Hi Lin, the city's public buildings office is putting fire protection for its stations, sports halls and exhibition halls out to tender. I want us to bid with our own ceiling-mounted water cannon robot: it hangs from a drop pipe, finds a fire by itself and puts it out. Halls are 6 to 15 m high, and the jet should reach anything within 30 m, including the floor right below. The rating is 5 L/s at 0.6 MPa. Mains can rise to 0.8 MPa, and we proof-test every unit at 1.2 MPa. GB 25204 gives it 30 s to search and aim. It must hold its aim if the power fails, and the control room wants to see the target. It only moves in monthly tests and in a fire.

It bolts to a DN32 PN16 flange: 78 mm raised face, four 18 mm holes on a 100 mm circle. Site cables come down the pipe with 24 V DC, at most 80 W per unit including the valve. Valve, pump and panel belong to the building. Stay inside a 600 mm circle in every position and within 500 mm below the pipe's flange; there is 250 mm free above it. Keep it under 9 kg, because a fitter on a lift has to hold it overhead. It gets to 50 °C up there and the pipes sweat, so no drips on the electrics. Service has to be possible with the unit on its pipe.

Price decides this tender: 2,500 a year, at no more than 2,200 yuan each to make. We're a small fire-fittings maker. Our gear hobber only feeds straight across the blank, and the fitters assemble by hand with ordinary tools.

**Design reasoning**

**Recoil decides the layout**

I start with the water. At 5 L/s a 25 mm bore runs at 10 m/s, and one velocity head is 52 kPa. I allow four of them for bends and joints, so about 0.4 MPa is left at the mouth. That gives a 28 m/s jet and asks for 5 L/s / 28.3 m/s, or about 177 mm² of opening. At 0.8 MPa the flow rises to 5.8 L/s and the jet to 33 m/s, so the recoil is 5.8 x 33 = 190 N. I lay the joints out for 350 N.

A level jet from 6 m up falls for 1.1 s and gets 31 m without air drag, which is too little. The barrel must therefore lift above level. I give it 30° up to 90° down. At 5° up the drag-free figure is already 39 m, and the jet climbs 0.3 m. At 10° it would get 48 m but climb 1.2 m. A flat ceiling 250 mm above the flange leaves only 0.42 m over the axis, so there the rest can't be used.

The simple layout puts the barrel beside the housing. With a housing 222 mm wide, the jet line would pass 130 mm from the pan axis, and 190 N x 0.13 m = 25 N m would turn the head. Instead the barrel runs in a slot through the middle. Pan axis, tilt axis and jet line cross in one point, 171 mm below the flange face, so recoil loads the bearings and turns neither axis.

**Water past two moving joints**

A hose is out: a 25 mm pressure hose won't bend tightly enough inside this housing. The water goes down a hollow shaft, round a cast gooseneck and through a swivel into the barrel's elbow.

Both swivels are alike: an O-ring 31 x 3 in a 36 mm bore, then a gap with a drain hole, then a sealed ball bearing. The journal is 35.8 mm, so it has 0.1 mm of room a side and touches nothing. A leak drains downward, below the deck and away from the main board.

In pan, the 350 N acts 81.5 mm below the lower bearing, and the two bearings are 29 mm apart. The lower one takes 350 x 110.5 / 29 = 1.33 kN and the upper 0.98 kN. Water pressure on the 36 mm bore adds 0.81 kN of thrust at 0.8 MPa and 1.22 kN at test. The upper 6809 takes it in pan and a 6003 in tilt; the 6808 beside each seal floats.

The gooseneck is A356, gravity cast round a sand core and hard anodised. In brass it would weigh three times as much, and the 9 kg limit counts against that. The shaft is phosphor bronze with the pan wheel in one piece. Elbow, barrel and nozzle are brass, so their threaded joints are brass on brass. The barrel's thinnest wall is 2.25 mm, and at test its hoop stress is 1.2 x 33.5 / 4.5 = 9 MPa.

The mouth is a 23 mm throat round a 17.5 mm acetal baffle, a ring of 175 mm². A straightener with four vanes sits behind it and takes out the swirl from the bends.

**Holding aim without current**

A planetary gearmotor would turn the axes well, but it needs a brake on each to hold them, and an encoder if it isn't a stepper. At 2,200 yuan I don't want either. I use one worm drive twice: a NEMA 17 stepper of 0.59 N m, a single-start module 1 worm and a bronze wheel of 70 teeth. The lead angle is 4°, which locks the drive at a friction coefficient above 0.07.

With an efficiency of 0.3 it gives 0.59 x 70 x 0.3 = 12.4 N m at stall, and 8.8 N m at speed, where the motor still has 0.42 N m. I estimate 3 N m for a seal under pressure. In tilt, 1.9 kg centred no farther out than half the barrel's reach adds 2.3 N m. In pan, two conduits pulling 5 N each at 0.24 m add 2.4 N m. Both sums stay under 6 N m, against ratings of 7 in pan and 8 in tilt.

Our hobber can't cut a throat, so worm and wheel touch over a small area and the bronze beds in to the hardened worm. For steady running that wouldn't do; for monthly tests the wear is still to be worked out.

An Oldham coupling keeps side load off the motor. The tilt worm's seats are bored at the right centres in the gear plate, so there is nothing to set. The pan bracket's screws have 0.5 mm of room each way, and the fitter sets that mesh by hand.

Each axis homes on inductive switches and then counts steps. A fixed pan stop would cost some of the full turn, because dog and stop both have width. So the shaft's dog carries a loose ring along for its last 17°, and the ring's tab stops at 185°. A spring brings it back.

**Cables, eyes and covers**

A slip ring would have to fit round the water pipe, and that costs too much. Pan needs only 180° each way, so two 20 mm conduits arch from sockets on a fixed arm beside the pipe to saddles on the housing. The two sockets have different mouths, so 24 V can't be plugged into the video line.

A thermal camera with image processing would eat the budget. A UV tube under the belly raises the alarm instead. While the head pans, a sensor behind an upright slit finds the direction; while the barrel tilts, a second one behind a crosswise slit finds the height. Both use the same small board. A bullet camera beside the barrel shows the operator the target. One die-cast clamp carries camera and second sensor, and its three bores are cut in one set-up so that they're parallel.

The shell, covers and sensor cases are moulded in ABS V0; at 2,500 a year the moulds pay, and an aluminium housing would need finishing as well. The shell's wall is 3 mm with 1° of draft. The inlet shaft passes through the roof, so the roof is split into a top cover and a rear cap that slide off sideways. The cap laps 5 mm over a gutter, and the arm's 70 mm ring roofs the rim round the shaft. Flat pieces are laser-cut, and the worm bracket and gear plate are sawn from extrusions, which already have their channel shape.

The fitter builds elbow, tilt drive, deck, shaft and pan drive in that order, then the board, arm and flange. The shell comes up from below, followed by barrel, nozzle, sensors and covers. Beyond a bench press it takes only hand tools.

**Against the brief**

- Flow, the 30 m reach and the 1.2 MPa proof: to be tested.
- Aim: met in range, with a full turn and 90° down to 30° up.
- Search in 30 s: from one end of the pan, with the barrel down, a full pan takes 14.4 s and a full tilt 6 s, so 20.4 s. From mid pan it can take 7.2 s more, which leaves 2.4 s, so the controller must park the head at one end. The sensors' share and range are to be tested.
- Holding aim: to be tested with the jet shaking the barrel.
- Pipe flange: met, with a 78 mm raised face and four 18 mm holes on a 100 mm circle. Target picture: the camera gives one; its view through smoke and spray is to be tested.
- Supply: met by calculation, 2.8 A x 24 V = 67 W of the 80, with 8 W allowed for the valve.
- 600 mm circle: the barrel sweeps 491 mm. The conduits lie inside the circle at mid pan; the ends of travel are to be tested.
- Depth: met, 416 mm of the 500 with the barrel straight down.
- Room above: the conduits want about 200 mm of the 250, to be tested.
- Mass: first estimated at 7 kg; the pieces and cables add up to nearly 8 kg, to be weighed.
- 50 °C and drips: to be tested. The motor drivers are the hot spot; their temperature in the housing is to be worked out. With the barrel straight down, a leak from the pan swivel can fall on the barrel's cable and run along it to the height sensor's lid. The pan drain needs a spout past the cable, which isn't in the model yet.
- Service on the pipe: met for the main board and the tilt drive, missed for the pan wheel and the upper pan bearing. The bearing comes off only over the shaft's top, with the flange removed. The board needs only the two covers off. Reaching the tilt drive means dropping the shell, and the sensor clamp comes off first. The pan wheel is one piece with the shaft and blocks the bearing's way down. Before release I need your answer: may these two be changed with the unit taken down, or shall I work out a separate wheel, which costs another part and a new way to hold the bearing that carries the head?
- Price: not costed; parts, moulds and labour must be priced against 2,200 yuan before we bid. The twin drives, the missing brakes, encoders and slip ring, and the moulded housing serve it.

Three weak spots stay open. Without an encoder, lost steps show only at the next homing; if tests at 50 °C lose any, each axis needs one. The barrel is plain and round, so the crosswise slit must be levelled on a target whenever its clamp has been off; barrel and clamp need a common mark. And aluminium meets bronze and brass in the waterway; only the anodising and the mostly dry pipe protect it, so the gooseneck needs a corrosion test, and a better coating if it pits.

design.py (build123d, millimetres) builds the pieces and their assembly, and ends with product, the parts list, where each made piece names the folder of its shop programs. Its other words: bodies: what moves as one, the first standing still; joins: how the copies of a body hold; joints: a tree, each at 0 in the pose drawn; stops: copies that meet at the end of a range; couples: gears, screws, belts and cables; followers: pushed along until they touch; springs: their two ends; cables: drawn only; order: each copy with the way it comes from, and how far; show: about six seconds of the product at work; stands: false if it is held, hung or bolted down; mounted: what a wall, door or bench holds; pushed: stays until it is moved on; carries: the load of its use; yearly: how many are made in a year; spec: the ratings, loads, sizes and flows of such a product; lead: screwed in along its way; drives: what moves each axis; tools: tool points with their payload. Part 1 of 3:

FILE: design.py
"""Ceiling-mounted fire water cannon, 5 L/s at 0.6 MPa: a head that pans round the inlet and a barrel that tilts in it."""

from functools import cache
from math import acos, asin, atan, atan2, cos, degrees, hypot, pi, radians, sin, tan

from build123d import *


# Axes. Heights are above the belly; x is forward from the pan axis.
BELLY = 154.3  # it hangs from its flange; the mouth's lowest point is z = 0
TILT_Z = 56  # the tilt axis crosses the pan axis here
DIP = 54.5
ELEVATION = (-90, 30)
HOUSING_X = -10  # the housing's middle lies behind the axes

# Housing
HALF_LENGTH, HALF_WIDTH = 105, 111
FRONT_R, SIDE_R, CORNER_R, EDGE_R = 215, 520, 38, 25
SEAM_Z, SEAM_GAP, TOP_Z = 147.5, 0.6, 180
WALL, DRAFT = 3, 1
SHUT_OFF = 4  # the lean of edges along which two halves of a mould or die shut on each other
LIP_H, LIP_PLAY = 3, 0.4
SLOT_W, SLOT_BACK, SLOT_TOP, SLOT_EDGE_R = 45, -21, 142, 2
TAIL_W, BAY_W, BAY_XS, BAY_STEP = 41, 50, (-8, 45), 4  # in the belly the slot widens, then ends in a narrower round
CHEEK_X, CHEEK_LEAN, CHEEK_WALL = 61, 3, 2.5
FLUTE_XS = [27 * (k - 1.5) for k in range(4)]
FLUTE_Y, FLUTE_Z, FLUTE_BEND, FLUTE_R = 71.3, 37.8, 40, 11
BAND_W, BAND_DEPTH, BAND_ENDS = 12, 0.7, (36, 26, 31, 15)
STRIPE_Y, STRIPE_W, STRIPE_DEPTH = -42, 9.5, 0.5  # the upright band in the front
PILLARS = [(sx * 71, sy * 80) for sx in (1, -1) for sy in (1, -1)]
PILLAR_BOSS_D, PILLAR_Z, LONG_PILLAR, SHORT_PILLAR = 10, 16, 110, 40
COVER_HOLE_D, COVER_WELL_D, COVER_FLOOR, COVER_RIM = 60, 9, 2.5, 2  # the rim keeps drips out of the hole
CAP_X, CAP_W, TONGUE_W, CAP_CORNER, CAP_GAP = -56, 176, 72, 10, 0.4  # the rear cap
CAP_LAP, LAP_T, GUTTER_DROP, GUTTER_WALL = 5, 1.3, 1.4, 1.6  # along the whole seam it laps over a gutter in the top cover
HEEL_H = 10  # the steep foot of the cover's wall, over which the ends of that lap lean
ELBOW_ANGLES, ELBOW_Z, GLAND_D = (0, 14), 110, 20  # round the rear wall
SADDLE_XS, SADDLE_Z, SADDLE_LEAN, SADDLE_PITCH, SADDLE_W, SADDLE_T = (-40, 10), 128, 30, 32, 14, 2  # two saddles on the far wall aim the conduits up and back

# UV box, in the housing's coordinates
UV_X, UV_L, UV_W, UV_H, UV_TAPER, UV_WALL = -63, 62, 64, 17, 10, 2
UV_PANEL, UV_STEP = (50, 52), 1  # the raised panel round the window
UV_EAR_X, UV_EAR_Y, UV_EAR_D, UV_EAR_T = 1.5, 38, 12, 2.5
UV_RIM_X, UV_RIM_H, UV_RIM_GAP = -19, 10, 0.2  # where its wall rises to the belly's rounded edge
UV_WINDOW, UV_WINDOW_TIP, UV_EYE_AT, UV_EYE_D = (38, 10), 5.5, (-1.5, 12), 4
UV_TUBE_AT, UV_TUBE_D, UV_TUBE_L, UV_LEAN, UV_STEM, UV_STEM_D = (-16, -1), 9, 20, 53, 8, 3.5  # the tube stands out of the window on its sleeved leads
UV_BOARD, UV_BOARD_Z, UV_POSTS = (46, 52), -3, [(-17, -20), (17, 20)]
UV_PLUG_AT, UV_PLUG_HOLE, UV_COLLAR_H, UV_LEAD_D = (15, -15), 14, 12, 4  # a collar keeps water on the belly out of the lead's hole

# Fan locator: x is forward from its back
FAN_X, FAN_Y, FAN_W, FAN_WALL, FAN_DRAFT = 103.6, 46.5, 35, 2, 0.6
FAN_OUTLINE = [(0, 23), (5, 23), (42.5, 138), (0, 148.5)]
FAN_NOSE_R, FAN_EDGE_R = 18, 7
SLIT_W, FAN_SLIT = 2, [(2.8, 27), (10, 27), (44, 127), (44, 137), (26, 137), (31, 119)]
FAN_SEAT_W, FAN_PLUG_HOLE = 18, 9.5  # its seat on the shell, and the hole that its lead's plug passes
FAN_NUT_ZS, FAN_CABLE_Z, FAN_SCREWS = (72, 108), 131, [(7, 52), (7.5, 90), (7.5, 139)]
FAN_BOARD_AT, FAN_LOOK = (16, 127), 40
IR_BOARD, IR_HOLE_X, PCB_T = (30, 22), 11.5, 1.6

# Barrel: s runs from the tilt axis to the mouth, h is up from the bore
BARREL_D, BARREL_BORE, MUZZLE_S = 38, 28, 245
ROOT_S, NECK_D, NECK_S, JOINT_S = 44, 36, 73, 208
MOUTH_D, THROAT_D, FLARE_L, THROAT_S = 36, 23, 6, 217
BAFFLE_D, BAFFLE_S, STEM_D, VANE_L, VANE_STEP = 17.5, 228, 9, 22, 6
CLAMP_D, CLAMP_S, CLAMP_FRONT, CLAMP_DRAFT, KEEL_W, KEEL_H = 45, 190, JOINT_S, 1.5, 9, 24
LUG_W, LUG_Y, PINCH_Y, PINCH_SEAT_D, CLAMP_SLIT = 15, 28, 23.5, 7.5, 1.5  # on the far side
CAMERA_Y, CAMERA_D, CAMERA_S, CAMERA_L, CAMERA_PLUG = -30.5, 19, 231, 68, 15
EYE_D, EYE_S, EYE_SCREW_S = 26, (164, 194), 174
SNOUT_H, SNOUT_D, SNOUT_L, COLLAR_D, COLLAR_FRONT = 36, 21, 29, 31, 198
COLLAR_BOSS_D, COLLAR_BOSS = 8, 1.2  # the ridge that takes the collar's set screw
BOX_S, BOX_W, BOX_H, BOX_L, BOX_RISE, BOX_WALL = 184, 36, 33, 26, 3, 2
BOX_CORNER, BOX_ROOM_CORNER = 3, 1.6
SNOUT_SLIT, SNOUT_MOUTH, BOX_POST = 14, 3.6, 12
IR_SOCKETS = [(0.5, -7.8), (-8.2, -7.8)]  # the barrel's cable and the camera's lead
BARREL_CABLE_D, THIN_LEAD_D = 5, 3  # the grey cable passes between the barrel and the slot's top, 6.4 apart at the upper stop
LID_STEP, LID_HOLE_Y = 1, -6.5
LID_HOLES = [(x, LID_HOLE_Y, d) for (x, _), d in zip(IR_SOCKETS, (7, 5.5))]  # the leads' plugs pass them, and slit grommets shut them
CLIP_AT, CLIP_BOSS, CLIP_THREAD, CLIP_T, CLIP_REACH = (5, -11), 18, 7, 1.1, 8  # its clip on the tilt body

# Holes for screws and dowels
CLEAR = {3: 3.4, 4: 4.5, 6: 6.6}
DOWEL_D, DOWEL_L, DOWEL_TIGHT, DOWEL_SLIP = 4, 12, 3.98, 4.02

# Pipe threads to ISO 228
PIPE_PITCH, G1_D, G1_CORE, G114_D, G114_CORE = 2.309, 33.25, 30.3, 41.91, 38.95
G1_L, G1_GROOVE, G1_GROOVE_D, G1_SEAL_D, WATER_D = 18, 3.6, 29.4, 33.5, 25

# Both swivels: an O-ring 31 x 3 in a 36 H8 bore, then a drained gap, then a sealed ball bearing, so the journal touches nothing
SWIVEL_D, JOURNAL_D, JOURNAL_L, SOCKET_L, END_PLAY = 36, 35.8, 23, 22, 0.5
SEAL_AT, SEAL_W, SEAL_D, SEAL_LAND, SEAL_LEAD = 5, 4, 31, 9.5, 2
GAP_D, WEEP_D, WEEP_R = 49, 2.5, 22.5
SWIVEL_BEARING, TOP_BEARING, OUTPUT_BEARING, WORM_BEARING = (40, 52, 7), (45, 58, 7), (17, 35, 10), (6, 19, 6)  # 6808, 6809, 6003 and 626
BEARING_FLOAT, ABUTMENT, K5 = 0.3, 1.5, 0.008  # the 6808 floats: the water's thrust goes to the 6809 in pan and to the 6003 in tilt
BEARING_AT, GAP_AT = SOCKET_L - END_PLAY - SWIVEL_BEARING[2], SEAL_LAND + SEAL_LEAD

# Pan body
PIPE_D, PIPE_BORE, PIPE_BEND, CROSS_Z, RETURN_Y = 35, 27, 18, 101, 50
PAN_SOCKET_Z = CROSS_Z + PIPE_BEND
PAN_SOCKET_D, TILT_SOCKET_D, TILT_MOUTH_Y, WEB_T, RIB_T = 76, 60, 27, 14, 12
DECK_Z, DECK_T = PILLAR_Z + LONG_PILLAR, 4  # stiff enough that the worm backs off only 0.1 at stall
DECK_FLANGE_D, DECK_FLANGE_T, DECK_SCREW_R = 100, 6, 45.5
PAD_Y, PAD_T, PAD_W, PAD_ZS, PAD_STOCK = -22, 10, 54, (90, 118), 2
PAD_BOLTS, PAD_DOWELS = [(-20, 97), (20, 97)], [(-20, 109), (20, 109)]

# Inlet: a square flange with the raised face and bolt holes of DN32 PN16 to EN 1092-1
# It is 18 thick with its raised face, so an M16 x 60 bolt stands out 22. Its back is 27 over the cover's rim, which lifts 2.6 to come off. The arm passes between two bolts.
FLANGE_W, FLANGE_CORNER, FLANGE_DRAFT, FLANGE_T, FLANGE_PCD, FLANGE_HOLE, FLANGE_FACE_D, FLANGE_BORE = 100, 15, 5, 14, 100, 18, 78, 32
FLANGE_BACK, FLANGE_HUB_D, RAISED_FACE, FLANGE_THREAD, FLANGE_RELIEF, FLANGE_STOP, FLANGE_SCREW_Z = 19, 56, 4, 11, 9, 30, 15
FLANGE_BREAK = 0.5  # the chamfer round its raised face and at the mouths of its bore and bolt holes
NUT_Z, NUT_AF, NUT_H, SHEET_T, ARM_T = 180, 50, 7, 2, 3
FLANGE_Z = NUT_Z + NUT_H + ARM_T
INLET_SEAL_D, INLET_GROOVE_D, INLET_SPIGOT, SHAFT_FLAT = 38, 34.7, 9, 19.2  # one flat on the shaft clocks the arm and takes the flange's set screw

# Connector arm: it turns up inside the locator's sweep, and holds the sockets above the pipe's flange and its bolts, for the site's angled plugs
ARM_W, ARM_L, ARM_ANGLE, ARM_NECK, ARM_FLARE = 38, 85, 165, 45, (54, 70)
SOCKET_PITCH, SOCKET_H, SOCKET_LEAN, SOCKET_HOLE, SOCKET_MARGIN, ARM_CORNER = 34, 85, 25, GLAND_D + 0.4, 15, 8
SUPPLY_MOUTH, VIDEO_MOUTH = 15, 12  # the sockets differ in mouth and poles, so the supply's plug can't enter the video socket

# Both axes have the same worm drive, which locks itself
WORM_M, WHEEL_TEETH, WHEEL_W, WORM_D, WORM_L, WORM_SHANK = 1, 70, 8, 14, 22, 11
WORM_CENTRES, WHEEL_BACKLASH = (WORM_M * WHEEL_TEETH + WORM_D) / 2 + 0.02, 0.1
LEAD_ANGLE = degrees(atan(WORM_M / WORM_D))
LEG_X, MOTOR_LEG, BEARING_LEG, LEG_STOCK = 38, 6, 9, 0.5
MOTOR_FACE, BEARING_FACE = -LEG_X - MOTOR_LEG, LEG_X + BEARING_LEG
KEEPER_PITCH, KEEPER_D, KEEPER_BORE, BEARING_SHOULDER_D, DRIVER_HOLE = 28, 23, 15.5, 17, 6.5
DOG_D, DOG_R, DOG_L, PIN_L, PAN_DOG_L = 6, 28.5, 16, 24, 14
SWITCH_L, SWITCH_GAP, SWITCH_HOLE = 30, 1, 8.3

# NEMA 17 stepper
MOTOR_W, MOTOR_L, MOTOR_HOLES, MOTOR_PILOT, MOTOR_SHAFT, MOTOR_SHAFT_L, MOTOR_FLAT, MOTOR_THREAD = 42, 48, 31, 22, 5, 12, 2, 4.5

# Each worm runs in its 626 and in a 695 that floats in a sleeve. An Oldham coupling passes the stepper's torque and no side load
SLEEVE_BEARING, SLEEVE_BEARING_AT = (5, 13, 4), -21
COUPLING_D, COUPLING_L, COUPLING_HUB = 12, 14, 4
SLEEVE_D, SLEEVE_SEAT_D, SLEEVE_FLANGE_D, SLEEVE_FLANGE_T, SLEEVE_NIP, PILOT_DEPTH, KEY_HOLE = 16, 26, 30, 2, 0.03, 2.5, 4

# Pan drive; lengths on the shaft run from its journal's tip
SHAFT_Z, WHEEL_AT, TOP_BEARING_AT = PAN_SOCKET_Z + END_PLAY, 28, 43.5
WORM_Y, WORM_Z = -WORM_CENTRES, SHAFT_Z + WHEEL_AT + WHEEL_W / 2
BRACKET_H, BRACKET_BACK = 43, (-26, -21)
BRACKET_PORTS, PORT_D, PORT_WALL = [(-22, -24.5), (22, -24.5)], 6, 2.3  # round M5 screws, with 0.5 each way to set the backlash
BELL_D, BELL_WALL, BELL_DRAFT, BELL_SHOULDER, BELL_LIP, BELL_LUG_D, BELL_LUG_T, WINDOW_W, BELL_FLAT = 82, 3.5, 1.5, 29, 3, 9, 7, 38, 33.3

# Pan stop: near either end the shaft's dog takes a ring along, until the ring's tab meets the wheel housing at 185 degrees
RING_Z, RING_T, RING_PLAY, RING_BORE, TOOTH_R, TOOTH_W = PAN_SOCKET_Z + SOCKET_L, 3, 0.4, 64, 26.3, 6
TAB_R, TAB_W, RING_TRAVEL, PAN_SWITCH_R, PAN_SWITCH_ANGLE = 64, 10, 17, 60, 19
# A spring between a post on the tab and one on the deck pulls the ring back to the middle, with 4 N there and 9 at the stop
POST_RS, POST_NECK, POST_H, POST_THREAD = (46, 68), 2, 4, 4
SPRING_D, SPRING_WIRE, SPRING_COILS, SPRING_FREE = 5, 0.6, 17, 14.5  # its lengths are those between the posts' necks

# Tilt drive; depths run outward from the gear plate's inner face
PLATE_T, PLATE_ZS, PLATE_LIP_D, WORM_DEPTH, SWITCH_DEPTH, DOG_DEPTH, PIN_DEPTH = 12, (30, 117.5), 31, 32, 45, 20, 3
TILT_WORM = (PAD_Y - WORM_DEPTH, TILT_Z + WORM_CENTRES)
OUTPUT_HUB_D, OUTPUT_HUB_L = 28, 14
OUTPUT_DEPTH = WORM_DEPTH - WHEEL_W / 2 - OUTPUT_HUB_L
KEY_W, KEY_L, KEY_SEAT, KEY_WAY = 5, 18, 3, 2.3  # DIN 6885
DOG_SHORT, OVERTRAVEL = 6, 1  # at an end of the range a dog is so many degrees short of level; a stop pin meets it one degree on
FLAG_R, FLAG_W, FLAG_H, FLAG_WEB, FLAG_SCREW_R = 32, 10, 14, (13, 24), 19  # a tab trips its switch 10 degrees before that stop, and then covers its whole face
STUB_D, STUB_THREAD, ELBOW_BEND = 24, 15, 20

# Main board
MAIN_BOARD, MAIN_AT, STANDOFF_L = (116, 60), (HOUSING_X, 72), 10
MAIN_SPOTS = [(x, y) for x in (-54, 11, 54) for y in (-26, 26)]
MAIN_SOCKETS = {"supply": (-31, -24), "tilt motor": (-5, -23.5), "pan motor": (25, -23.5), "tilt up": (36.5, -23.5), "tilt down": (45.6, -23.5), "fan": (52, 3),
                "barrel": (-33, 24), "uv": (-52, -15.5), "video": (-52, -4.5), "pan left": (-52, 5), "pan right": (-52, 15.5)}
GROMMET_AT, GROMMET_D = (-83, 22), 20

UP = (Align.CENTER, Align.CENTER, Align.MIN)
DOWN = (Align.CENTER, Align.CENTER, Align.MAX)


def slope(angle):
    return tan(radians(angle))


def polar(centre, r, angle):
    return centre[0] + r * cos(radians(angle)), centre[1] + r * sin(radians(angle))


def outline(points, plane=Plane.XZ):
    """A closed figure through the points; on XZ they are (radius, height) of a turned piece."""
    with BuildSketch(plane) as figure:
        with BuildLine():
            Polyline(*points, close=True)
        make_face()
    return figure.sketch


def belt_round(rounds):
    """The figure that a taut band encloses round the circles [(centre, radius)], listed clockwise."""
    with BuildSketch() as figure:
        corners = []
        for (a, ra), (b, rb) in zip(rounds, rounds[1:] + rounds[:1]):
            normal = degrees(atan2(b[1] - a[1], b[0] - a[0]) + acos((ra - rb) / hypot(b[0] - a[0], b[1] - a[1])))
            corners.append((polar(a, ra, normal), polar(b, rb, normal)))
        with BuildLine():
            for (start, end), (after, _) in zip(corners, corners[1:] + corners[:1]):
                straight = Line(start, end)
                TangentArc(end, after, tangent=straight % 1)
        make_face()
    return figure.sketch


# ---------------------------------------------------------------- housing

def plan(inset, z):
    """The housing's outline at height z, inset from its size at the seam."""
    with BuildSketch(Plane.XY.offset(z)) as figure:
        with Locations(Pos(HALF_LENGTH - FRONT_R, 0) * Rot(0, 0, 180)):
            Circle(FRONT_R - inset)
        for place, r in ((Pos(FRONT_R - HALF_LENGTH, 0), FRONT_R), (Pos(0, HALF_WIDTH - SIDE_R), SIDE_R), (Pos(0, SIDE_R - HALF_WIDTH), SIDE_R)):
            with Locations(place):
                Circle(r - inset, mode=Mode.INTERSECT)
        fillet(figure.vertices(), CORNER_R - inset)
    return figure.sketch


def tub(inset, rim_z, floor_z):
    """A drafted body from the rim to the floor, rounded at the floor."""
    way = 1 if floor_z > rim_z else -1
    with BuildPart() as body:
        extrude(plan(inset, 0), amount=abs(floor_z - rim_z) - inset, taper=DRAFT)
        fillet(body.edges().group_by(Axis.Z)[-1], EDGE_R - inset)
    return body.part.moved(Pos(0, 0, rim_z) * Rot(0, 90 - 90 * way, 0))


def flutes(grown):
    """The scoops round both lower edges."""
    scoops = []
    for x in FLUTE_XS:
        with BuildPart() as scoop:
            y = FLUTE_Y - x * x / (2 * SIDE_R)
            with BuildSketch(Plane.XY.offset(FLUTE_Z)):
                with Locations((x, -y - FLUTE_BEND - FLUTE_R)):
                    Circle(FLUTE_R + grown)
            revolve(axis=Axis((0, -y, FLUTE_Z), (1, 0, 0)), revolution_arc=90)
        scoops += [scoop.part, scoop.part.mirror(Plane.XZ)]
    return scoops


def arch(grown, z0=-1):
    """The barrel's slot between its cheeks, from their leaning back edge forward."""
    r = SLOT_W / 2 - SLOT_TOP * slope(0.5)
    spring = SLOT_TOP - r
    with BuildPart() as body:
        with BuildSketch(Plane.YZ.offset(CHEEK_X - 1)):
            with BuildLine():
                foot = r + grown + (spring - z0) * slope(0.6)
                side = Polyline((r + grown, spring), (foot, z0), (-foot, z0), (-r - grown, spring))
                TangentArc(side @ 1, side @ 0, tangent=side % 1)
            make_face()
        extrude(amount=HALF_LENGTH - CHEEK_X + 10)
        split(bisect_by=Plane((CHEEK_X, 0, 0), z_dir=(1, 0, -slope(CHEEK_LEAN))))
    return body.part


@cache
def slot():
    """The barrel's way: a notch in the belly that runs up the front."""
    with BuildPart() as body:
        add(arch(0))
        with BuildSketch(Plane.XY.offset(-1)):
            with Locations((HALF_LENGTH / 2, 0)):
                SlotOverall(HALF_LENGTH, 2 * max(v.Y for v in arch(0).vertices()))
        extrude(amount=WALL + 1, taper=0.6)
    return body.part


def bay():
    """The slot's wider part in the belly, and its round tail."""
    side = [(BAY_XS[0] - BAY_STEP, TAIL_W / 2 - 3), (BAY_XS[0], BAY_W / 2), (BAY_XS[1], BAY_W / 2), (BAY_XS[1] + BAY_STEP, TAIL_W / 2)]
    with BuildPart() as body:
        with BuildSketch(Plane.XY.offset(-1)):
            add(outline([(x, -y) for x, y in side] + side[::-1], Plane.XY))
            with Locations((SLOT_BACK, 0)):
                SlotOverall(BAY_XS[1] - SLOT_BACK, TAIL_W, align=(Align.MIN, Align.CENTER))
        extrude(amount=WALL + 1, dir=(0, 0, 1), taper=0.6)
    return body.part


FAN_PLACE = Pos(FAN_X, FAN_Y, SEAM_Z) * Rot(0, DRAFT, 0) * Pos(0, 0, -SEAM_Z)


def rear_wall(angle):
    """A place on the outside of the rear wall, z outward and y up."""
    centre = Pos(FRONT_R - HALF_LENGTH, 0, SEAM_Z) * Rot(0, 0, 180 - angle)
    return centre * Pos(FRONT_R, 0, 0) * Rot(0, DRAFT, 0) * Pos(0, 0, ELBOW_Z - SEAM_Z) * Plane.YZ.location


def far_wall(x):
    """A conduit saddle's place on the outside of the far wall, z outward and y up along the conduit."""
    centre = Pos(0, HALF_WIDTH - SIDE_R, SEAM_Z) * Rot(0, 0, degrees(acos(x / SIDE_R)))
    return centre * Pos(SIDE_R, 0, 0) * Rot(0, DRAFT, 0) * Pos(0, 0, SADDLE_Z - SEAM_Z) * Plane.YZ.location * Rot(0, 0, -SADDLE_LEAN)


def stripe(rim_z, floor_z):
    """The upright band in the front of a tub."""
    way = 1 if floor_z > rim_z else -1
    front = Pos(HALF_LENGTH - FRONT_R, 0, rim_z - way) * Rot(0, 0, degrees(asin(STRIPE_Y / FRONT_R))) * Pos(FRONT_R - STRIPE_DEPTH, 0) * Rot(0, -way * DRAFT, 0)
    with BuildPart() as body:
        with BuildSketch(Plane(front)):
            Trapezoid(STRIPE_W + 3, 2, 45, rotation=90, align=(Align.CENTER, Align.MAX))
        extrude(amount=floor_z - rim_z)
    return body.part


def fan_seat(inset):
    """The hollow ridge on the front that the fan locator is screwed to."""
    with BuildPart() as body:
        for drop in (0, SEAM_Z - FAN_OUTLINE[0][1] - 2 - inset):
            with BuildSketch(Plane.XY.offset(SEAM_Z - drop)):
                with Locations((FAN_X - inset - drop * slope(DRAFT), FAN_Y)):
                    Rectangle(12, FAN_SEAT_W - 2 * inset - 2 * drop * slope(0.6), align=(Align.MAX, Align.CENTER))
        loft(ruled=True)
        if inset:
            fillet(body.faces().sort_by(Axis.X)[-1].edges().sort_by(Axis.Z)[:-1], WALL / 2)
    return body.part


@cache
def shell_outside():
    with BuildPart() as body:
        add(tub(0, SEAM_Z, 0))
        add(slot(), mode=Mode.SUBTRACT)
        rim = [e for e in body.edges() if abs(e.center().Y) < SLOT_W / 2 + 1 and e.center().X > SLOT_BACK - 1 and e.center().Z < SLOT_TOP + 1
               and tub_skin().distance_to(e @ 0.5) < 0.01 and slot().distance_to(e @ 0.5) < 0.01]
        fillet(rim, SLOT_EDGE_R)
        add(bay(), mode=Mode.SUBTRACT)
        add(flutes(0), mode=Mode.SUBTRACT)
        for x, end in zip(FLUTE_XS, BAND_ENDS):  # the flutes run on as shallow bands
            for side in (1, -1):
                with BuildSketch(Plane.XY.offset(-BAND_DEPTH)):
                    with Locations((x, side * (end + HALF_WIDTH) / 2)):
                        Rectangle(BAND_W + 2 * BAND_DEPTH, HALF_WIDTH - end)
                extrude(amount=2 * BAND_DEPTH, taper=45, mode=Mode.SUBTRACT)
        add(stripe(SEAM_Z, 0), mode=Mode.SUBTRACT)
        add(fan_seat(0))
    return body.part


@cache
def tub_skin():
    return tub(0, SEAM_Z, 0).shell()


UV_SCREWS = [(UV_X + UV_EAR_X, side * UV_EAR_Y) for side in (1, -1)]
UV_COLLAR = (UV_X + UV_PLUG_AT[0], UV_PLUG_AT[1])


def boss(d, height, draft=DRAFT):
    """A moulded boss that stands on z = 0; d is its size at the top."""
    return Solid.make_cone(d / 2 + height * slope(draft), d / 2, height)


@cache
def shell_room():
    with BuildPart() as body:
        add(tub(WALL, SEAM_Z, 0))
        skin = body.part.shell()
        add(arch(CHEEK_WALL), mode=Mode.SUBTRACT)
        roots = [e for e in body.edges() if abs(e.center().Y) < SLOT_W / 2 + WALL + 1 and e.center().X > CHEEK_X + 1 and e.center().Z < SEAM_Z - 1 and skin.distance_to(e @ 0.5) < 0.01]
        fillet(roots, WALL / 2)  # where the cheeks meet the wall
        add(flutes(WALL - 0.6), mode=Mode.SUBTRACT)
        add(fan_seat(WALL))
        with Locations(PILLARS):
            add(boss(PILLAR_BOSS_D, PILLAR_Z), mode=Mode.SUBTRACT)
        with Locations([(x, y, PILLAR_Z) for x, y in PILLARS]):
            Cone(2.4, 2.5, 9.5, align=DOWN)
        with Locations(UV_SCREWS):
            add(boss(8, 7), mode=Mode.SUBTRACT)
        with Locations(UV_COLLAR):
            add(boss(UV_PLUG_HOLE + 4, UV_COLLAR_H), mode=Mode.SUBTRACT)
    return body.part


@cache
def shell_lip():  # the tongue that locates the cover
    with BuildPart() as body:
        extrude(plan(WALL / 2 + LIP_PLAY / 2, SEAM_Z), amount=LIP_H, taper=DRAFT)
        with BuildPart(mode=Mode.PRIVATE) as inside:
            extrude(plan(WALL - LIP_H * slope(DRAFT), 0), amount=LIP_H, taper=DRAFT)
        add(inside.part.moved(Pos(0, 0, SEAM_Z + LIP_H) * Rot(0, 180, 0)), mode=Mode.SUBTRACT)
        with Locations((FAN_X, FAN_Y, SEAM_Z)):
            Box(24, FAN_SEAT_W - WALL, LIP_H, align=UP, mode=Mode.SUBTRACT)
    return body.part


def shell_ports():  # insert holes and the UV lead's hole in the belly
    pins = [Solid.make_cone(2, 1.95, 7, Plane((x, y, 0))) for x, y in UV_SCREWS]
    return pins + [Solid.make_cone(UV_PLUG_HOLE / 2 + UV_COLLAR_H * slope(0.6), UV_PLUG_HOLE / 2, UV_COLLAR_H, Plane((*UV_COLLAR, 0)))]


SADDLE_SCREWS = [far_wall(x) * Pos(side * SADDLE_PITCH / 2, 0) for x in SADDLE_XS for side in (1, -1)]
SHELL_HOLES = [(rear_wall(angle), GLAND_D + 0.5) for angle in ELBOW_ANGLES] + [(place, CLEAR[3]) for place in SADDLE_SCREWS] + [
    (FAN_PLACE * Pos(0, 0, z) * Plane.YZ.location, d) for z, d in [(z, CLEAR[3]) for z in FAN_NUT_ZS] + [(FAN_CABLE_Z, FAN_PLUG_HOLE)]]


@cache
def make_shell():
    with BuildPart() as piece:
        add(shell_outside())
        add(shell_room(), mode=Mode.SUBTRACT)
        add(shell_lip())
        add(shell_ports(), mode=Mode.SUBTRACT)
        for place, d in SHELL_HOLES:
            with Locations(place):
                Cylinder(d / 2, 18, mode=Mode.SUBTRACT)
    return piece.part


COVER_Z, COVER_LIFT = SEAM_Z + SEAM_GAP, LIP_H - SEAM_GAP + 0.2
COVER_SEAT_Z = DECK_Z + DECK_T + SHORT_PILLAR
HEEL_Z, CAP_TOP = COVER_Z + HEEL_H, TOP_Z + COVER_RIM + 1


@cache
def cover_outside():
    with BuildPart() as body:
        add(tub(0, COVER_Z, TOP_Z))
        add(stripe(COVER_Z, TOP_Z), mode=Mode.SUBTRACT)
        with Locations([(x, y, COVER_SEAT_Z + COVER_FLOOR) for x, y in PILLARS]):  # screw wells
            Cone(COVER_WELL_D / 2, COVER_WELL_D / 2 + 0.3, 8, align=UP, mode=Mode.SUBTRACT)
            Cone(2.2, 2.25, COVER_FLOOR, align=DOWN, mode=Mode.SUBTRACT)
        with Locations((-HOUSING_X, 0, TOP_Z)):
            add(boss(COVER_HOLE_D + 5, COVER_RIM, SHUT_OFF))
        with Locations((-HOUSING_X, 0, TOP_Z - WALL)):
            Cone(COVER_HOLE_D / 2, COVER_HOLE_D / 2 + 0.3, WALL + COVER_RIM, align=UP, mode=Mode.SUBTRACT)
    return body.part


def cap_plan(grown, taper=DRAFT):
    """The rear cap's share of the cover, from above its rim down: the rear wall, and a tongue to the inlet."""
    bar, tongue, tip = CAP_W / 2 + grown, TONGUE_W / 2 + grown, grown - CAP_LAP - HOUSING_X
    side = [(-HALF_LENGTH - 5, bar), (CAP_X + grown, bar), (CAP_X + grown, tongue), (tip, tongue)]
    with BuildPart() as body:
        with BuildSketch() as figure:
            add(outline([(x, -y) for x, y in side] + side[::-1], Plane.XY))
            for (x, y), r in zip(side[1:], (CAP_CORNER + grown, CAP_CORNER - grown, 2 + grown)):
                fillet([v for v in figure.vertices() if hypot(v.X - x, abs(v.Y) - y) < 0.01], r)
        extrude(amount=CAP_TOP - COVER_Z + 1, dir=(0, 0, 1), taper=taper)
    return body.part.moved(Pos(0, 0, CAP_TOP) * Rot(180, 0, 0))


def lap_plan(grown):
    """That share out to the lap's edge, which leans in over the wall's foot."""
    knee = CAP_W / 2 + CAP_LAP + grown - (CAP_TOP - HEEL_Z) * slope(DRAFT)
    with BuildPart() as body:
        add(cap_plan(CAP_LAP + grown))
        for side in (1, -1):
            split(bisect_by=Plane((0, side * knee, HEEL_Z), z_dir=(0, -side, slope(SHUT_OFF))))
    return body.part


def cap_share(grown):
    """That share with the lap, which is the outer part of the wall."""
    with BuildPart() as body:
        add(lap_plan(grown))
        add(tub(LAP_T + grown / 2, COVER_Z, TOP_Z), mode=Mode.SUBTRACT)
        add(cap_plan(grown))
    return body.part


def gutter():
    """It lies under the lap behind a dam, and leads what enters the seam down both rear corners."""
    with BuildPart() as body:
        add(lap_plan(CAP_GAP / 2))
        add(cap_plan(GUTTER_WALL, -DRAFT), mode=Mode.SUBTRACT)
        add(tub(LAP_T + 0.6, COVER_Z, TOP_Z - GUTTER_DROP), mode=Mode.SUBTRACT)
        with Locations((-HOUSING_X, 0, TOP_Z - 2 * WALL)):
            add(boss(COVER_HOLE_D + 2 * GUTTER_WALL, 4 * WALL), mode=Mode.SUBTRACT)
    return body.part


def gutter_rib():
    """The gutter's floor, on the cover's inside."""
    with BuildPart() as body:
        add(cap_plan(CAP_LAP + GUTTER_WALL))
        add(cap_plan(CAP_GAP / 2), mode=Mode.SUBTRACT)
        add(tub(LAP_T + 0.6 + GUTTER_WALL, COVER_Z, TOP_Z - GUTTER_DROP), mode=Mode.SUBTRACT)
        with Locations((-HOUSING_X, 0, TOP_Z - 2 * WALL)):
            add(boss(COVER_HOLE_D, WALL), mode=Mode.SUBTRACT)
    return body.part


def cover_notch():
    """The foot of the top cover's open rear, whose sides lean out under the lap."""
    with BuildPart() as body:
        with BuildSketch(Plane.XY.offset(HEEL_Z)):
            with Locations((CAP_X, 0)):
                RectangleRounded(HALF_LENGTH + CAP_X, CAP_W + CAP_GAP, CAP_CORNER, align=(Align.MAX, Align.CENTER))
        extrude(amount=HEEL_H, dir=(0, 0, -1), taper=-SHUT_OFF)
    return body.part


@cache
def cover_room(way):
    """The inside of the top cover (1) or of the rear cap (-1), with its two screw bosses."""
    with BuildPart() as body:
        add(tub(WALL, COVER_Z, TOP_Z))
        add(gutter_rib(), mode=Mode.SUBTRACT)
        extrude(plan(WALL / 2 - LIP_PLAY / 2, COVER_Z), amount=LIP_H - SEAM_GAP + LIP_PLAY, taper=DRAFT)
        with Locations([(x, y, COVER_SEAT_Z) for x, y in PILLARS if x * way > 0]):
            Cone(COVER_WELL_D / 2 + 2, COVER_WELL_D / 2 + 2.3, 8, align=UP, mode=Mode.SUBTRACT)
    return body.part


@cache
def make_top_cover():
    """With the rear cap off it slides out forward, so the cannon stays on its pipe."""
    with BuildPart() as piece:
        add(cover_outside())
        add(cover_room(1), mode=Mode.SUBTRACT)
        add(cap_share(CAP_GAP / 2), mode=Mode.SUBTRACT)
        add(gutter(), mode=Mode.SUBTRACT)
        add(cover_notch(), mode=Mode.SUBTRACT)
    return piece.part


@cache
def make_rear_cap():
    with BuildPart() as piece:
        add(cover_outside())
        add(cover_room(-1), mode=Mode.SUBTRACT)
        add(cap_share(-CAP_GAP / 2), mode=Mode.INTERSECT)
    return piece.part


# ---------------------------------------------------------------- UV box: z = 0 is the belly

def uv_tub(inset):
    with BuildPart() as body:
        with BuildSketch():
            RectangleRounded(UV_L - 2 * inset, UV_W - 2 * inset, 8 - inset)
        extrude(amount=UV_H - UV_STEP - inset, taper=UV_TAPER)
        fillet(body.edges().group_by(Axis.Z)[-1], 3 - inset)
        with BuildSketch(Plane.XY.offset(UV_H - UV_STEP - inset)):
            RectangleRounded(UV_PANEL[0] - 2 * inset, UV_PANEL[1] - 2 * inset, 3 - inset)
        extrude(amount=UV_STEP, taper=UV_TAPER)
    return body.part.moved(Rot(0, 180, 0))


@cache
def uv_outside():
    with BuildPart() as body:
        add(uv_tub(0))
        with BuildSketch(Plane.XY.reverse()):
            with Locations((UV_EAR_X, 0)):
                SlotCenterToCenter(2 * UV_EAR_Y, UV_EAR_D, rotation=90)
        extrude(amount=UV_EAR_T, taper=3)
        with Locations([(UV_EAR_X, side * UV_EAR_Y) for side in (1, -1)]):
            Cone(1.75, 1.7, UV_EAR_T, align=DOWN, mode=Mode.SUBTRACT)
        with BuildSketch(Plane.XY.offset(-UV_H)):
            x, y = UV_WINDOW[0] / 2, UV_WINDOW[1] / 2
            Polygon((-x, -y), (x, -y), (x + UV_WINDOW_TIP, 0), (x, y), (-x, y), align=None)
            with Locations(UV_EYE_AT):
                Circle(UV_EYE_D / 2)
        extrude(amount=UV_WALL, taper=2, mode=Mode.SUBTRACT)
    return body.part


@cache
def uv_room():
    post = UV_H + UV_BOARD_Z - PCB_T
    with BuildPart() as body:
        add(uv_tub(UV_WALL))
        with Locations([(x, y, -UV_H) for x, y in UV_POSTS]):  # board posts
            add(boss(5, post), mode=Mode.SUBTRACT)
        with Locations([(x, y, post - UV_H) for x, y in UV_POSTS]):
            Cone(0.8, 0.9, 8, align=DOWN)
    return body.part


def uv_rim():
    """The rear wall's rise, which shuts the box against the belly's rounded edge."""
    with BuildPart() as body:
        for inset, taper, mode in ((0, DRAFT, Mode.ADD), (UV_WALL, -DRAFT, Mode.SUBTRACT)):
            with BuildSketch():
                RectangleRounded(UV_L - 2 * inset, UV_W - 2 * inset, 8 - inset)
            extrude(amount=UV_RIM_H, taper=taper, mode=mode)
        split(bisect_by=Plane.YZ.offset(UV_RIM_X), keep=Keep.BOTTOM)
        add(tub(0, SEAM_Z, 0).moved(Pos(-UV_X, 0, -UV_RIM_GAP)), mode=Mode.SUBTRACT)
    return body.part


@cache
def make_uv_box():
    with BuildPart() as piece:
        add(uv_outside())
        add(uv_room(), mode=Mode.SUBTRACT)
        add(uv_rim())
    return piece.part


# ---------------------------------------------------------------- fan locator: the outline lies in XY, the halves part at z = 0

def fan_tub(inset):
    with BuildPart() as body:
        with BuildSketch() as figure:
            add(outline(FAN_OUTLINE, Plane.XY))
            fillet(figure.vertices().sort_by(Axis.X)[-1], FAN_NOSE_R)
            if inset:
                offset(amount=-inset, kind=Kind.INTERSECTION)
        extrude(amount=FAN_W / 2 - inset, dir=(0, 0, 1), taper=FAN_DRAFT)
        fillet([e for e in body.edges().group_by(Axis.Z)[-1] if e.center().X > 5], FAN_EDGE_R - inset)
    return body.part


FAN_BOARD = Pos(*FAN_BOARD_AT) * Rot(0, 0, -FAN_LOOK)


def standing(figure, top):
    """A rib of that figure, from the half's side wall down to the height top."""
    with BuildPart() as body:
        extrude(figure.moved(Rot(180, 0, 0)), amount=FAN_W / 2 - 1 - top, dir=(0, 0, 1), taper=FAN_DRAFT)
    return body.part.moved(Pos(0, 0, FAN_W / 2 - 1) * Rot(180, 0, 0))


@cache
def fan_outside(far):
    with BuildPart() as body:
        add(fan_tub(0))
        if far:  # screw wells
            with Locations(FAN_SCREWS):
                Cone(1.2, 1.25, FAN_WALL, align=UP, mode=Mode.SUBTRACT)
            with Locations([(x, y, FAN_WALL) for x, y in FAN_SCREWS]):
                Cone(2.3, 2.5, FAN_W / 2, align=UP, mode=Mode.SUBTRACT)
    return body.part


@cache
def fan_room(far):  # board seat, inner slit
    """All that the half's inside leaves free."""
    with BuildPart() as body:
        add(fan_tub(FAN_WALL))
        with BuildSketch(mode=Mode.PRIVATE) as seat:
            with Locations(FAN_BOARD * Pos(-PCB_T / 2, 0)):
                Rectangle(PCB_T + 3.4, IR_BOARD[1] + 3.4)
        add(standing(seat.sketch, IR_BOARD[0] / 2 - 2), mode=Mode.SUBTRACT)
        with Locations(FAN_BOARD * Pos(-PCB_T / 2, 0)):
            Box(PCB_T + 0.3, IR_BOARD[1] + 0.4, IR_BOARD[0] / 2 + 0.2, align=UP)
        with BuildSketch(mode=Mode.PRIVATE) as mask:
            with Locations(FAN_BOARD * Pos(9, 0)):
                Rectangle(1.6, 18)
        add(standing(mask.sketch, 0.9), mode=Mode.SUBTRACT)
        for x, y in FAN_SCREWS:
            with Locations(Pos(x, y, 0)):
                Cone(3.6 if far else 2.4, 3.8 if far else 2.6, FAN_W / 2, align=UP, mode=Mode.SUBTRACT)
                if not far:
                    Cone(0.9, 0.8, 9, align=UP)
        for y in FAN_NUT_ZS:
            with BuildSketch(mode=Mode.PRIVATE) as cage:
                with Locations((3.6, y)):
                    Rectangle(5.6, 9)
            add(standing(cage.sketch, 0), mode=Mode.SUBTRACT)
            with Locations((FAN_WALL + 1.3, y)):
                Box(2.6, 5.7, 3.4, align=UP)
                Cone(1.25, 1.1, 12, align=UP)
        for y, d, length in [(y, CLEAR[3], 8) for y in FAN_NUT_ZS] + [(FAN_CABLE_Z, 5, 3)]:
            with Locations(Pos(0, y) * Rot(0, 90, 0)):
                Cylinder(d / 2, length, align=UP)
        extrude(outline(FAN_SLIT, Plane.XY), amount=SLIT_W / 2, dir=(0, 0, 1), taper=2)
    return body.part


def fan_half(far):
    with BuildPart() as piece:
        add(fan_outside(far))
        add(fan_room(far), mode=Mode.SUBTRACT)
    return piece.part


@cache
def make_near_fan_half():
    return fan_half(False)


@cache
def make_far_fan_half():
    with BuildPart() as piece:
        add(fan_half(True).mirror(Plane.XY))
    return piece.part


# ---------------------------------------------------------------- vertical locator: z = 0 is the shoulder behind the snout

def box_tub(inset, corner):
    with BuildPart() as body:
        with BuildSketch(Plane.XY.offset(-BOX_L)):
            with Locations((0, BOX_RISE)):
                RectangleRounded(BOX_W - 2 * inset, BOX_H - 2 * inset, corner)
        extrude(amount=BOX_L - inset, taper=DRAFT)
        with Locations((0, 0, -inset)):
            Cone(SNOUT_D / 2 - inset, SNOUT_D / 2 - inset - SNOUT_L * slope(0.5), SNOUT_L, align=UP)
    return body.part


BOX_POSTS = [(side * IR_HOLE_X, 0) for side in (1, -1)]
BOX_BOARD_Z = -BOX_WALL - BOX_POST


@cache
def box_outside():
    with BuildPart() as body:
        add(box_tub(0, BOX_CORNER))
        fillet(body.edges().group_by(Axis.Z)[-1], 0.8)
        with BuildSketch(Plane.XY.offset(-BOX_L)):  # the rib that rests on the barrel's saddle
            with Locations((-12, BOX_RISE - BOX_H / 2)):
                Rectangle(2.4, 5)
        extrude(amount=BOX_L - 1, taper=DRAFT)
        with BuildSketch(Plane.XY.offset(SNOUT_L)):
            Rectangle(SNOUT_SLIT + 1, SNOUT_MOUTH)
        with BuildSketch(Plane.XY.offset(SNOUT_L - BOX_WALL)):
            Rectangle(SNOUT_SLIT, SLIT_W)
        loft(ruled=True, mode=Mode.SUBTRACT)
    return body.part


@cache
def box_room():
    with BuildPart() as body:
        add(box_tub(BOX_WALL, BOX_ROOM_CORNER))
        shoulder, snout_end = body.faces().filter_by(Plane.XY).sort_by(Axis.Z)[1:]
        fillet(shoulder.outer_wire().edges() + snout_end.edges(), BOX_WALL / 2)
        with Locations([(x, y, BOX_BOARD_Z) for x, y in BOX_POSTS]):  # board posts
            Cone(2.4, 2.6, BOX_POST, align=UP, mode=Mode.SUBTRACT)
            Cone(0.9, 0.8, 9, align=UP)
    return body.part


@cache
def make_locator_case():
    with BuildPart() as piece:
        add(box_outside())
        add(box_room(), mode=Mode.SUBTRACT)
    return piece.part


LID_POST = BOX_L + BOX_BOARD_Z - PCB_T


def lid_holes():
    return [Solid.make_cone(d / 2, d / 2 + 0.05, BOX_WALL + LID_STEP, Plane((x, y, -BOX_WALL))) for x, y, d in LID_HOLES] + [
        Solid.make_cone(1.2, 1.3, BOX_WALL + LID_POST, Plane((x, y, -BOX_WALL))) for x, y in BOX_POSTS]


@cache
def make_locator_lid():
    """z = 0 is its inner face."""
    with BuildPart() as piece:
        with BuildSketch(Plane.XY.offset(-BOX_WALL)):
            with Locations((0, BOX_RISE)):
                RectangleRounded(BOX_W, BOX_H, BOX_CORNER)
        extrude(amount=BOX_WALL, taper=DRAFT)
        with BuildSketch():  # a locating step and two posts that hold the board
            with Locations((0, BOX_RISE)):
                RectangleRounded(BOX_W - 2 * BOX_WALL - 0.3, BOX_H - 2 * BOX_WALL - 0.3, 1.5)
        extrude(amount=LID_STEP, taper=10)
        with Locations(BOX_POSTS):
            add(boss(5, LID_POST))
        add(lid_holes(), mode=Mode.SUBTRACT)
    return piece.part


# ---------------------------------------------------------------- sensor clamp: z = 0 is its parting, y is up from the bore

CLAMP_L, SADDLE_CORE = CLAMP_FRONT - CLAMP_S, (-21, 11)
CLAMP_BORES = [((0, 0), BARREL_D + 0.05), ((0, SNOUT_H), SNOUT_D + 0.2), ((CAMERA_Y, 0), CAMERA_D + 0.1)]
PINCH = Pos(PINCH_Y, 0, CLAMP_L / 2) * Rot(90, 0, 0)  # z points down, to the screw's head
SET_SCREWS = [Pos(CAMERA_Y, 0, EYE_SCREW_S - CLAMP_S) * Rot(0, 0, 80) * Pos(0, CAMERA_D / 2) * Rot(-90, 0, 0),
              Pos(0, SNOUT_H + SNOUT_D / 2 - 0.07, (BOX_S + COLLAR_FRONT) / 2 - CLAMP_S) * Rot(-90, 0, 0)]  # at their tips, z outward


def clamp_ring(z):
    """The barrel's ring with its keel and pinch lug at height z."""
    inset = z * slope(CLAMP_DRAFT)
    with BuildSketch(Plane.XY.offset(z)) as figure:
        Circle(CLAMP_D / 2 - inset)
        with Locations((LUG_Y / 2, 0)):
            RectangleRounded(LUG_Y - 2 * inset, LUG_W - 2 * inset, 2 - inset)
        with Locations((0, -KEEL_H / 2)):
            RectangleRounded(KEEL_W - 2 * inset, KEEL_H - 2 * inset, 1 - inset)
    return figure.sketch


def clamp_collar(z):
    """The locator's collar, blended into the ring, at height z."""
    inset = z * slope(CLAMP_DRAFT)
    with BuildSketch(Plane.XY.offset(z)) as figure:
        Circle(CLAMP_D / 2 - 0.5 - inset)
        with Locations((0, SNOUT_H)):
            Circle(COLLAR_D / 2 - inset)
        fillet([v for v in figure.vertices() if 10 < v.Y < SNOUT_H - 5], 5 + inset)
    return figure.sketch


def clamp_saddle(z):
    """The camera's eye and the arm that carries it at height z."""
    inset = abs(z) * slope(CLAMP_DRAFT)
    return belt_round([((CAMERA_Y, 0), EYE_D / 2 - inset), ((-8, 17), 3.6 - inset), ((-16.5, -9), 3.6 - inset)]).moved(Pos(0, 0, z))


@cache
def clamp_blank():
    with BuildPart() as body:
        loft([clamp_ring(0), clamp_ring(CLAMP_L)], ruled=True)
        loft([clamp_collar(0), clamp_collar(COLLAR_FRONT - CLAMP_S)], ruled=True)
        for s in EYE_S:
            loft([clamp_saddle(0), clamp_saddle(s - CLAMP_S)], ruled=True)
        with Locations((0, SNOUT_H)):
            Cone(COLLAR_D / 2 - 0.2, COLLAR_D / 2, CLAMP_S - BOX_S, align=DOWN)
        with Locations((0, SNOUT_H + (COLLAR_D - COLLAR_BOSS_D) / 2 + COLLAR_BOSS)):
            Cone(COLLAR_BOSS_D / 2 - 0.5, COLLAR_BOSS_D / 2, CLAMP_S - BOX_S, align=DOWN)
            Cone(COLLAR_BOSS_D / 2, COLLAR_BOSS_D / 2 - 0.5, COLLAR_FRONT - CLAMP_S, align=UP)
        with Locations(SADDLE_CORE):  # cored out from behind
            Cone(2.9, 2.2, CLAMP_S - EYE_S[0], align=DOWN, mode=Mode.SUBTRACT)
    return body.part


@cache
def make_sensor_clamp():
    with BuildPart() as piece:
        add(clamp_blank())
        for centre, d in CLAMP_BORES:
            with Locations(centre):
                Cylinder(d / 2, 60, mode=Mode.SUBTRACT)
        with Locations((LUG_Y - 4, 0)):
            Box(14, CLAMP_SLIT, 2 * CLAMP_L + 2, mode=Mode.SUBTRACT)
        with Locations(PINCH):
            Cylinder(2, LUG_W, align=DOWN, mode=Mode.SUBTRACT)
            Cylinder(CLEAR[4] / 2, LUG_W, align=UP, mode=Mode.SUBTRACT)
        with Locations(PINCH * Pos(0, 0, LUG_W / 2 - 1)):
            Cylinder(PINCH_SEAT_D / 2, LUG_W, align=UP, mode=Mode.SUBTRACT)
        with Locations([place * Pos(0, 0, -1) for place in SET_SCREWS]):
            Cylinder(1.5, 10, align=UP, mode=Mode.SUBTRACT)
    return piece.part


# ---------------------------------------------------------------- waterway

def journal(tip, way):
    """A swivel's journal as (radius, height), from its tip at that height along way: lead-in, seal groove, bearing seat and shoulder."""
    r, seat, shoulder = JOURNAL_D / 2, (SWIVEL_BEARING[0] + K5) / 2, SWIVEL_BEARING[0] / 2 + ABUTMENT
    steps = [(r - 0.6, 0), (r, 1.5), (r, SEAL_AT - SEAL_W / 2), (SEAL_D / 2, SEAL_AT - SEAL_W / 2), (SEAL_D / 2, SEAL_AT + SEAL_W / 2), (r, SEAL_AT + SEAL_W / 2),
             (r, BEARING_AT - 1.5), (seat - 0.4, BEARING_AT - 1.5), (seat, BEARING_AT - 0.5), (seat, SOCKET_L - END_PLAY), (shoulder, SOCKET_L - END_PLAY), (shoulder, JOURNAL_L)]
    return [(radius, tip + way * t) for radius, t in steps]

def socket():
    """A swivel's bore as (radius, height), from its floor. It only widens, so the O-ring meets nothing but its 20 degree lead-in."""
    r, seat, shoulder = SWIVEL_D / 2, SWIVEL_BEARING[1] / 2, END_PLAY + BEARING_AT - BEARING_FLOAT
    return [(0, 0), (r, 0), (r, SEAL_LAND), (r + SEAL_LEAD * slope(20), GAP_AT), (GAP_D / 2, GAP_AT), (GAP_D / 2, shoulder), (seat, shoulder), (seat, SOCKET_L - 0.5),
            (seat + 0.5, SOCKET_L), (seat + 0.5, SOCKET_L + 2), (0, SOCKET_L + 2)]


def g1_spigot(shoulder, way):
    """A G1 male end as (radius, height), from its shoulder: the O-ring's groove, then the thread."""
    steps = [(G1_GROOVE_D / 2, 0), (G1_GROOVE_D / 2, G1_GROOVE), (G1_D / 2, G1_GROOVE), (G1_D / 2, G1_L - 1.6), (G1_D / 2 - 1.6, G1_L)]
    return [(r, shoulder + way * t) for r, t in steps]


def teeth(module, count, backlash):
    """An involute gear's outline, 20 degrees, with a tooth on +X."""
    pitch = module * count / 2
    base, tip, root = pitch * cos(radians(20)), pitch + module, pitch - 1.25 * module
    half = lambda r: degrees((pi * module - backlash) / (4 * pitch) + slope(20) - radians(20) - tan(acos(min(base / r, 1))) + acos(min(base / r, 1)))
    low = max(base, root + 0.3 * module)
    radii = [low + (tip - low) * (k / 4) ** 1.4 for k in range(5)]
    edges = []
    for k in range(count):
        at = lambda r, angle: polar((0, 0), r, 360 * k / count + angle)
        foot = half(low) + degrees(0.15 * module / root)
        edges += [Edge.make_line(at(root, -foot), at(low, -half(low))), Edge.make_spline([Vector(at(r, -half(r))) for r in radii]),
                  Edge.make_three_point_arc(at(tip, -half(tip)), at(tip, 0), at(tip, half(tip))),
                  Edge.make_spline([Vector(at(r, half(r))) for r in radii[::-1]]), Edge.make_line(at(low, half(low)), at(root, foot)),
                  Edge.make_three_point_arc(at(root, foot), at(root, 180 / count), at(root, 360 / count - foot))]
    return Face(Wire(edges))


WHEEL_R = WORM_M * (WHEEL_TEETH / 2 + 1)
WHEEL_TWIST = degrees(WHEEL_W * slope(LEAD_ANGLE) / (WORM_M * WHEEL_TEETH / 2))


def worm_wheel(z):
    """A worm wheel's teeth from that height up. They have no throat, and bed in to the hardened worm"""
    return Solid.extrude_linear_with_rotation(teeth(WORM_M, WHEEL_TEETH, WHEEL_BACKLASH).moved(Pos(0, 0, z)), (0, 0, z), (0, 0, WHEEL_W), WHEEL_TWIST)


FLANGE_FRONT = FLANGE_BACK + FLANGE_T
FLANGE_H = FLANGE_FRONT + RAISED_FACE
FLANGE_HUB = [(FLANGE_HUB_D / 2 - 0.5, 0), (FLANGE_HUB_D / 2, 0.5), (FLANGE_HUB_D / 2, FLANGE_BACK)]
FLANGE_FACE = [(FLANGE_FACE_D / 2, FLANGE_FRONT), (FLANGE_FACE_D / 2, FLANGE_H - FLANGE_BREAK), (FLANGE_FACE_D / 2 - FLANGE_BREAK, FLANGE_H)]
FLANGE_MOUTH = [(FLANGE_BORE / 2, FLANGE_H - FLANGE_BREAK), (FLANGE_BORE / 2 + FLANGE_BREAK, FLANGE_H)]
FLANGE_BOLTS = [polar((0, 0), FLANGE_PCD / 2, 45 + 90 * k) for k in range(4)]


def flange_plate(thickness):
    """Its rim stays as forged, drafted both ways from the middle."""
    with BuildPart() as body:
        with BuildSketch(Plane.XY.offset(FLANGE_BACK + FLANGE_T / 2)):
            RectangleRounded(FLANGE_W, FLANGE_W, FLANGE_CORNER)
        extrude(amount=thickness / 2, taper=FLANGE_DRAFT)
        mirror(about=Plane.XY.offset(FLANGE_BACK + FLANGE_T / 2))
    return body.part


FLANGE_SEAT = [(G114_CORE / 2, FLANGE_THREAD + FLANGE_RELIEF), (INLET_SEAL_D / 2, FLANGE_THREAD + FLANGE_RELIEF + 1.5), (INLET_SEAL_D / 2, FLANGE_STOP), (FLANGE_BORE / 2, FLANGE_STOP)]


@cache
def make_inlet_flange():
    """It is screwed down on the shaft's end, then back by less than a turn, until its set screw is over the flat. The seal stays on its land."""
    relief = G114_D / 2 + 0.2
    with BuildPart() as piece:
        add(flange_plate(FLANGE_T))
        revolve(outline([(0, 0)] + FLANGE_HUB + FLANGE_FACE + [(0, FLANGE_H)]), Axis.Z)
        revolve(outline([(0, 0), (G114_D / 2, 0), (G114_D / 2, FLANGE_THREAD), (relief, FLANGE_THREAD), (relief, FLANGE_THREAD + FLANGE_RELIEF)] + FLANGE_SEAT
                        + FLANGE_MOUTH + [(0, FLANGE_H)]), Axis.Z, mode=Mode.SUBTRACT)
        with Locations(FLANGE_BOLTS):
            Cylinder(FLANGE_HOLE / 2, FLANGE_H, align=UP, mode=Mode.SUBTRACT)
        chamfer(piece.edges(Select.LAST).filter_by(GeomType.CIRCLE), FLANGE_BREAK)
        with Locations(Pos(0, 0, FLANGE_SCREW_Z) * Rot(0, -90, 0)):
            Cylinder(2.5, FLANGE_HUB_D / 2 + 1, align=UP, mode=Mode.SUBTRACT)
    return piece.part


SHAFT_L = FLANGE_Z + FLANGE_STOP - SHAFT_Z
SHAFT_THREAD = (NUT_Z - 4 - SHAFT_Z, SHAFT_L - INLET_SPIGOT - 2)
INLET_GROOVE, FLAT_FROM = (SHAFT_L - 4.7, SHAFT_L - 2), FLANGE_Z - ARM_T - 3 - SHAFT_Z
TOP_SEAT_R, TOP_SHOULDER_R, TOP_SEAT_END, SPIGOT_R = (TOP_BEARING[0] + K5) / 2, TOP_BEARING[0] / 2 + ABUTMENT, TOP_BEARING_AT + TOP_BEARING[2], INLET_SEAL_D / 2 - 0.04
SHAFT_TOP = [(TOP_SHOULDER_R, WHEEL_AT + WHEEL_W), (TOP_SHOULDER_R, TOP_BEARING_AT), (TOP_SEAT_R, TOP_BEARING_AT), (TOP_SEAT_R, TOP_SEAT_END), (TOP_SEAT_R - 0.4, TOP_SEAT_END + 1),
             (G114_D / 2, TOP_SEAT_END + 1), (G114_D / 2, SHAFT_THREAD[1] - 1.5), (SPIGOT_R, SHAFT_THREAD[1] + 0.5), (SPIGOT_R, INLET_GROOVE[0]), (INLET_GROOVE_D / 2, INLET_GROOVE[0]),
             (INLET_GROOVE_D / 2, INLET_GROOVE[1]), (SPIGOT_R, INLET_GROOVE[1]), (SPIGOT_R, SHAFT_L - 1), (SPIGOT_R - 0.4, SHAFT_L)]
SHAFT_BOTTOM = journal(0, 1)[:-1] + [(SWIVEL_BEARING[0] / 2 + ABUTMENT, WHEEL_AT)]


@cache
def make_wheel_shaft():
    """The hollow inlet shaft with the pan worm wheel; z = 0 is the journal's tip. Flat and dog lie on -X."""
    with BuildPart() as piece:
        add(worm_wheel(WHEEL_AT))
        revolve(outline([(0, 0)] + SHAFT_BOTTOM + SHAFT_TOP + [(0, SHAFT_L)]), Axis.Z)
        Cylinder(PIPE_BORE / 2, SHAFT_L, align=UP, mode=Mode.SUBTRACT)
        with Locations((-SHAFT_FLAT, 0, FLAT_FROM)):
            Box(3, G114_D, SHAFT_L, align=(Align.MAX, Align.CENTER, Align.MIN), mode=Mode.SUBTRACT)
        with Locations((-DOG_R, 0, WHEEL_AT)):
            Cylinder(DOG_D / 2 - 0.01, WHEEL_W, align=UP, mode=Mode.SUBTRACT)
    return piece.part


PAN_SOCKET = Pos(0, 0, PAN_SOCKET_Z)
TILT_SOCKET = Pos(0, TILT_MOUTH_Y + SOCKET_L, TILT_Z) * Rot(90, 0, 0)
DECK_ANGLES = (45, 130, 230, 310)  # deck and wheel housing fit one way only
DECK_SCREWS = [polar((0, 0), DECK_SCREW_R, angle) for angle in DECK_ANGLES]
# Each gap drains straight down, below the deck and away from all electrics, and the water leaves by the barrel's slot: (top, length)
WEEPS = [((WEEP_R, 0, PAN_SOCKET_Z + GAP_AT), 17), ((0, TILT_MOUTH_Y + SOCKET_L - GAP_AT - 1.6, TILT_Z - GAP_D / 2 + 1), 8)]


def gooseneck(d, past=0):
    """The water's way through the pan body, as a rod of that diameter."""
    bend = (CROSS_Z - TILT_Z) / 2
    with BuildPart() as body:
        with BuildLine(Plane.YZ):
            Line((0, PAN_SOCKET_Z + 1 + past), (0, PAN_SOCKET_Z))
            RadiusArc((0, PAN_SOCKET_Z), (PIPE_BEND, CROSS_Z), -PIPE_BEND)
            Line((PIPE_BEND, CROSS_Z), (RETURN_Y, CROSS_Z))
            ThreePointArc((RETURN_Y, CROSS_Z), (RETURN_Y + bend, TILT_Z + bend), (RETURN_Y, TILT_Z))
            Line((RETURN_Y, TILT_Z), (RETURN_Y - 2 - past, TILT_Z))
        with BuildSketch(Plane.XY.offset(PAN_SOCKET_Z + 1 + past)):
            Circle(d / 2)
        sweep()
    return body.part


def pan_body_blank(stock):
    """The casting's outside, with that much stock on the faces that are turned; it parts at x = 0."""
    under, top, crown = DECK_Z - DECK_FLANGE_T - PAN_SOCKET_Z, DECK_Z - PAN_SOCKET_Z + stock, stock * 0.5
    with BuildPart() as body:
        add(gooseneck(PIPE_D))
        with BuildPart(mode=Mode.PRIVATE) as pan:
            revolve(outline([(0, -10), (PIPE_D / 2 - 4, -10), (SWIVEL_D / 2 + 6, under - 2), (DECK_FLANGE_D / 2, under), (DECK_FLANGE_D / 2, top), (PAN_SOCKET_D / 2 + stock, top + crown),
                             (PAN_SOCKET_D / 2 + stock, SOCKET_L + stock), (0, SOCKET_L + stock + 3 * crown)]), Axis.Z)
        add(pan.part.moved(PAN_SOCKET))
        with BuildPart(mode=Mode.PRIVATE) as tilt:
            revolve(outline([(0, -9), (PIPE_D / 2 - 4, -9), (SWIVEL_D / 2 + 5, -3), (TILT_SOCKET_D / 2, SEAL_LAND - 1), (TILT_SOCKET_D / 2, SOCKET_L), (0, SOCKET_L + 1.6)]), Axis.Z)
        add(tilt.part.moved(TILT_SOCKET))
        with BuildSketch(Plane.YZ):  # the web in the gooseneck's eye
            with Locations((RETURN_Y - 3, (CROSS_Z + TILT_Z) / 2 + 3)):
                Rectangle(30, 18)
        extrude(amount=WEB_T / 2, both=True, taper=3)
        with BuildSketch(Plane.YZ):  # the web between the gooseneck's crown and the deck's flange
            with Locations((DECK_FLANGE_D / 2 - 1, DECK_Z - DECK_FLANGE_T + 1)):
                Rectangle(30, 12, align=(Align.MAX, Align.MAX))
        extrude(amount=PIPE_D / 2 - 4, both=True, taper=3)
        with BuildSketch(Plane.YZ):  # the gear plate's pad
            with Locations((PAD_Y + (PAD_T - PAD_STOCK) / 2, sum(PAD_ZS) / 2 + 2)):
                Rectangle(PAD_T + PAD_STOCK, PAD_ZS[1] - PAD_ZS[0] + 4)
        extrude(amount=PAD_W / 2, both=True, taper=2)
        with BuildSketch(Plane.YZ):  # and its rib
            Polygon((PAD_Y + 4, PAD_ZS[0] + 2), (0, PAD_ZS[0] + 2), (0, PAD_ZS[1]), (PAD_Y + 4, PAD_ZS[1]), align=None)
        extrude(amount=RIB_T / 2, both=True, taper=3)
    return body.part
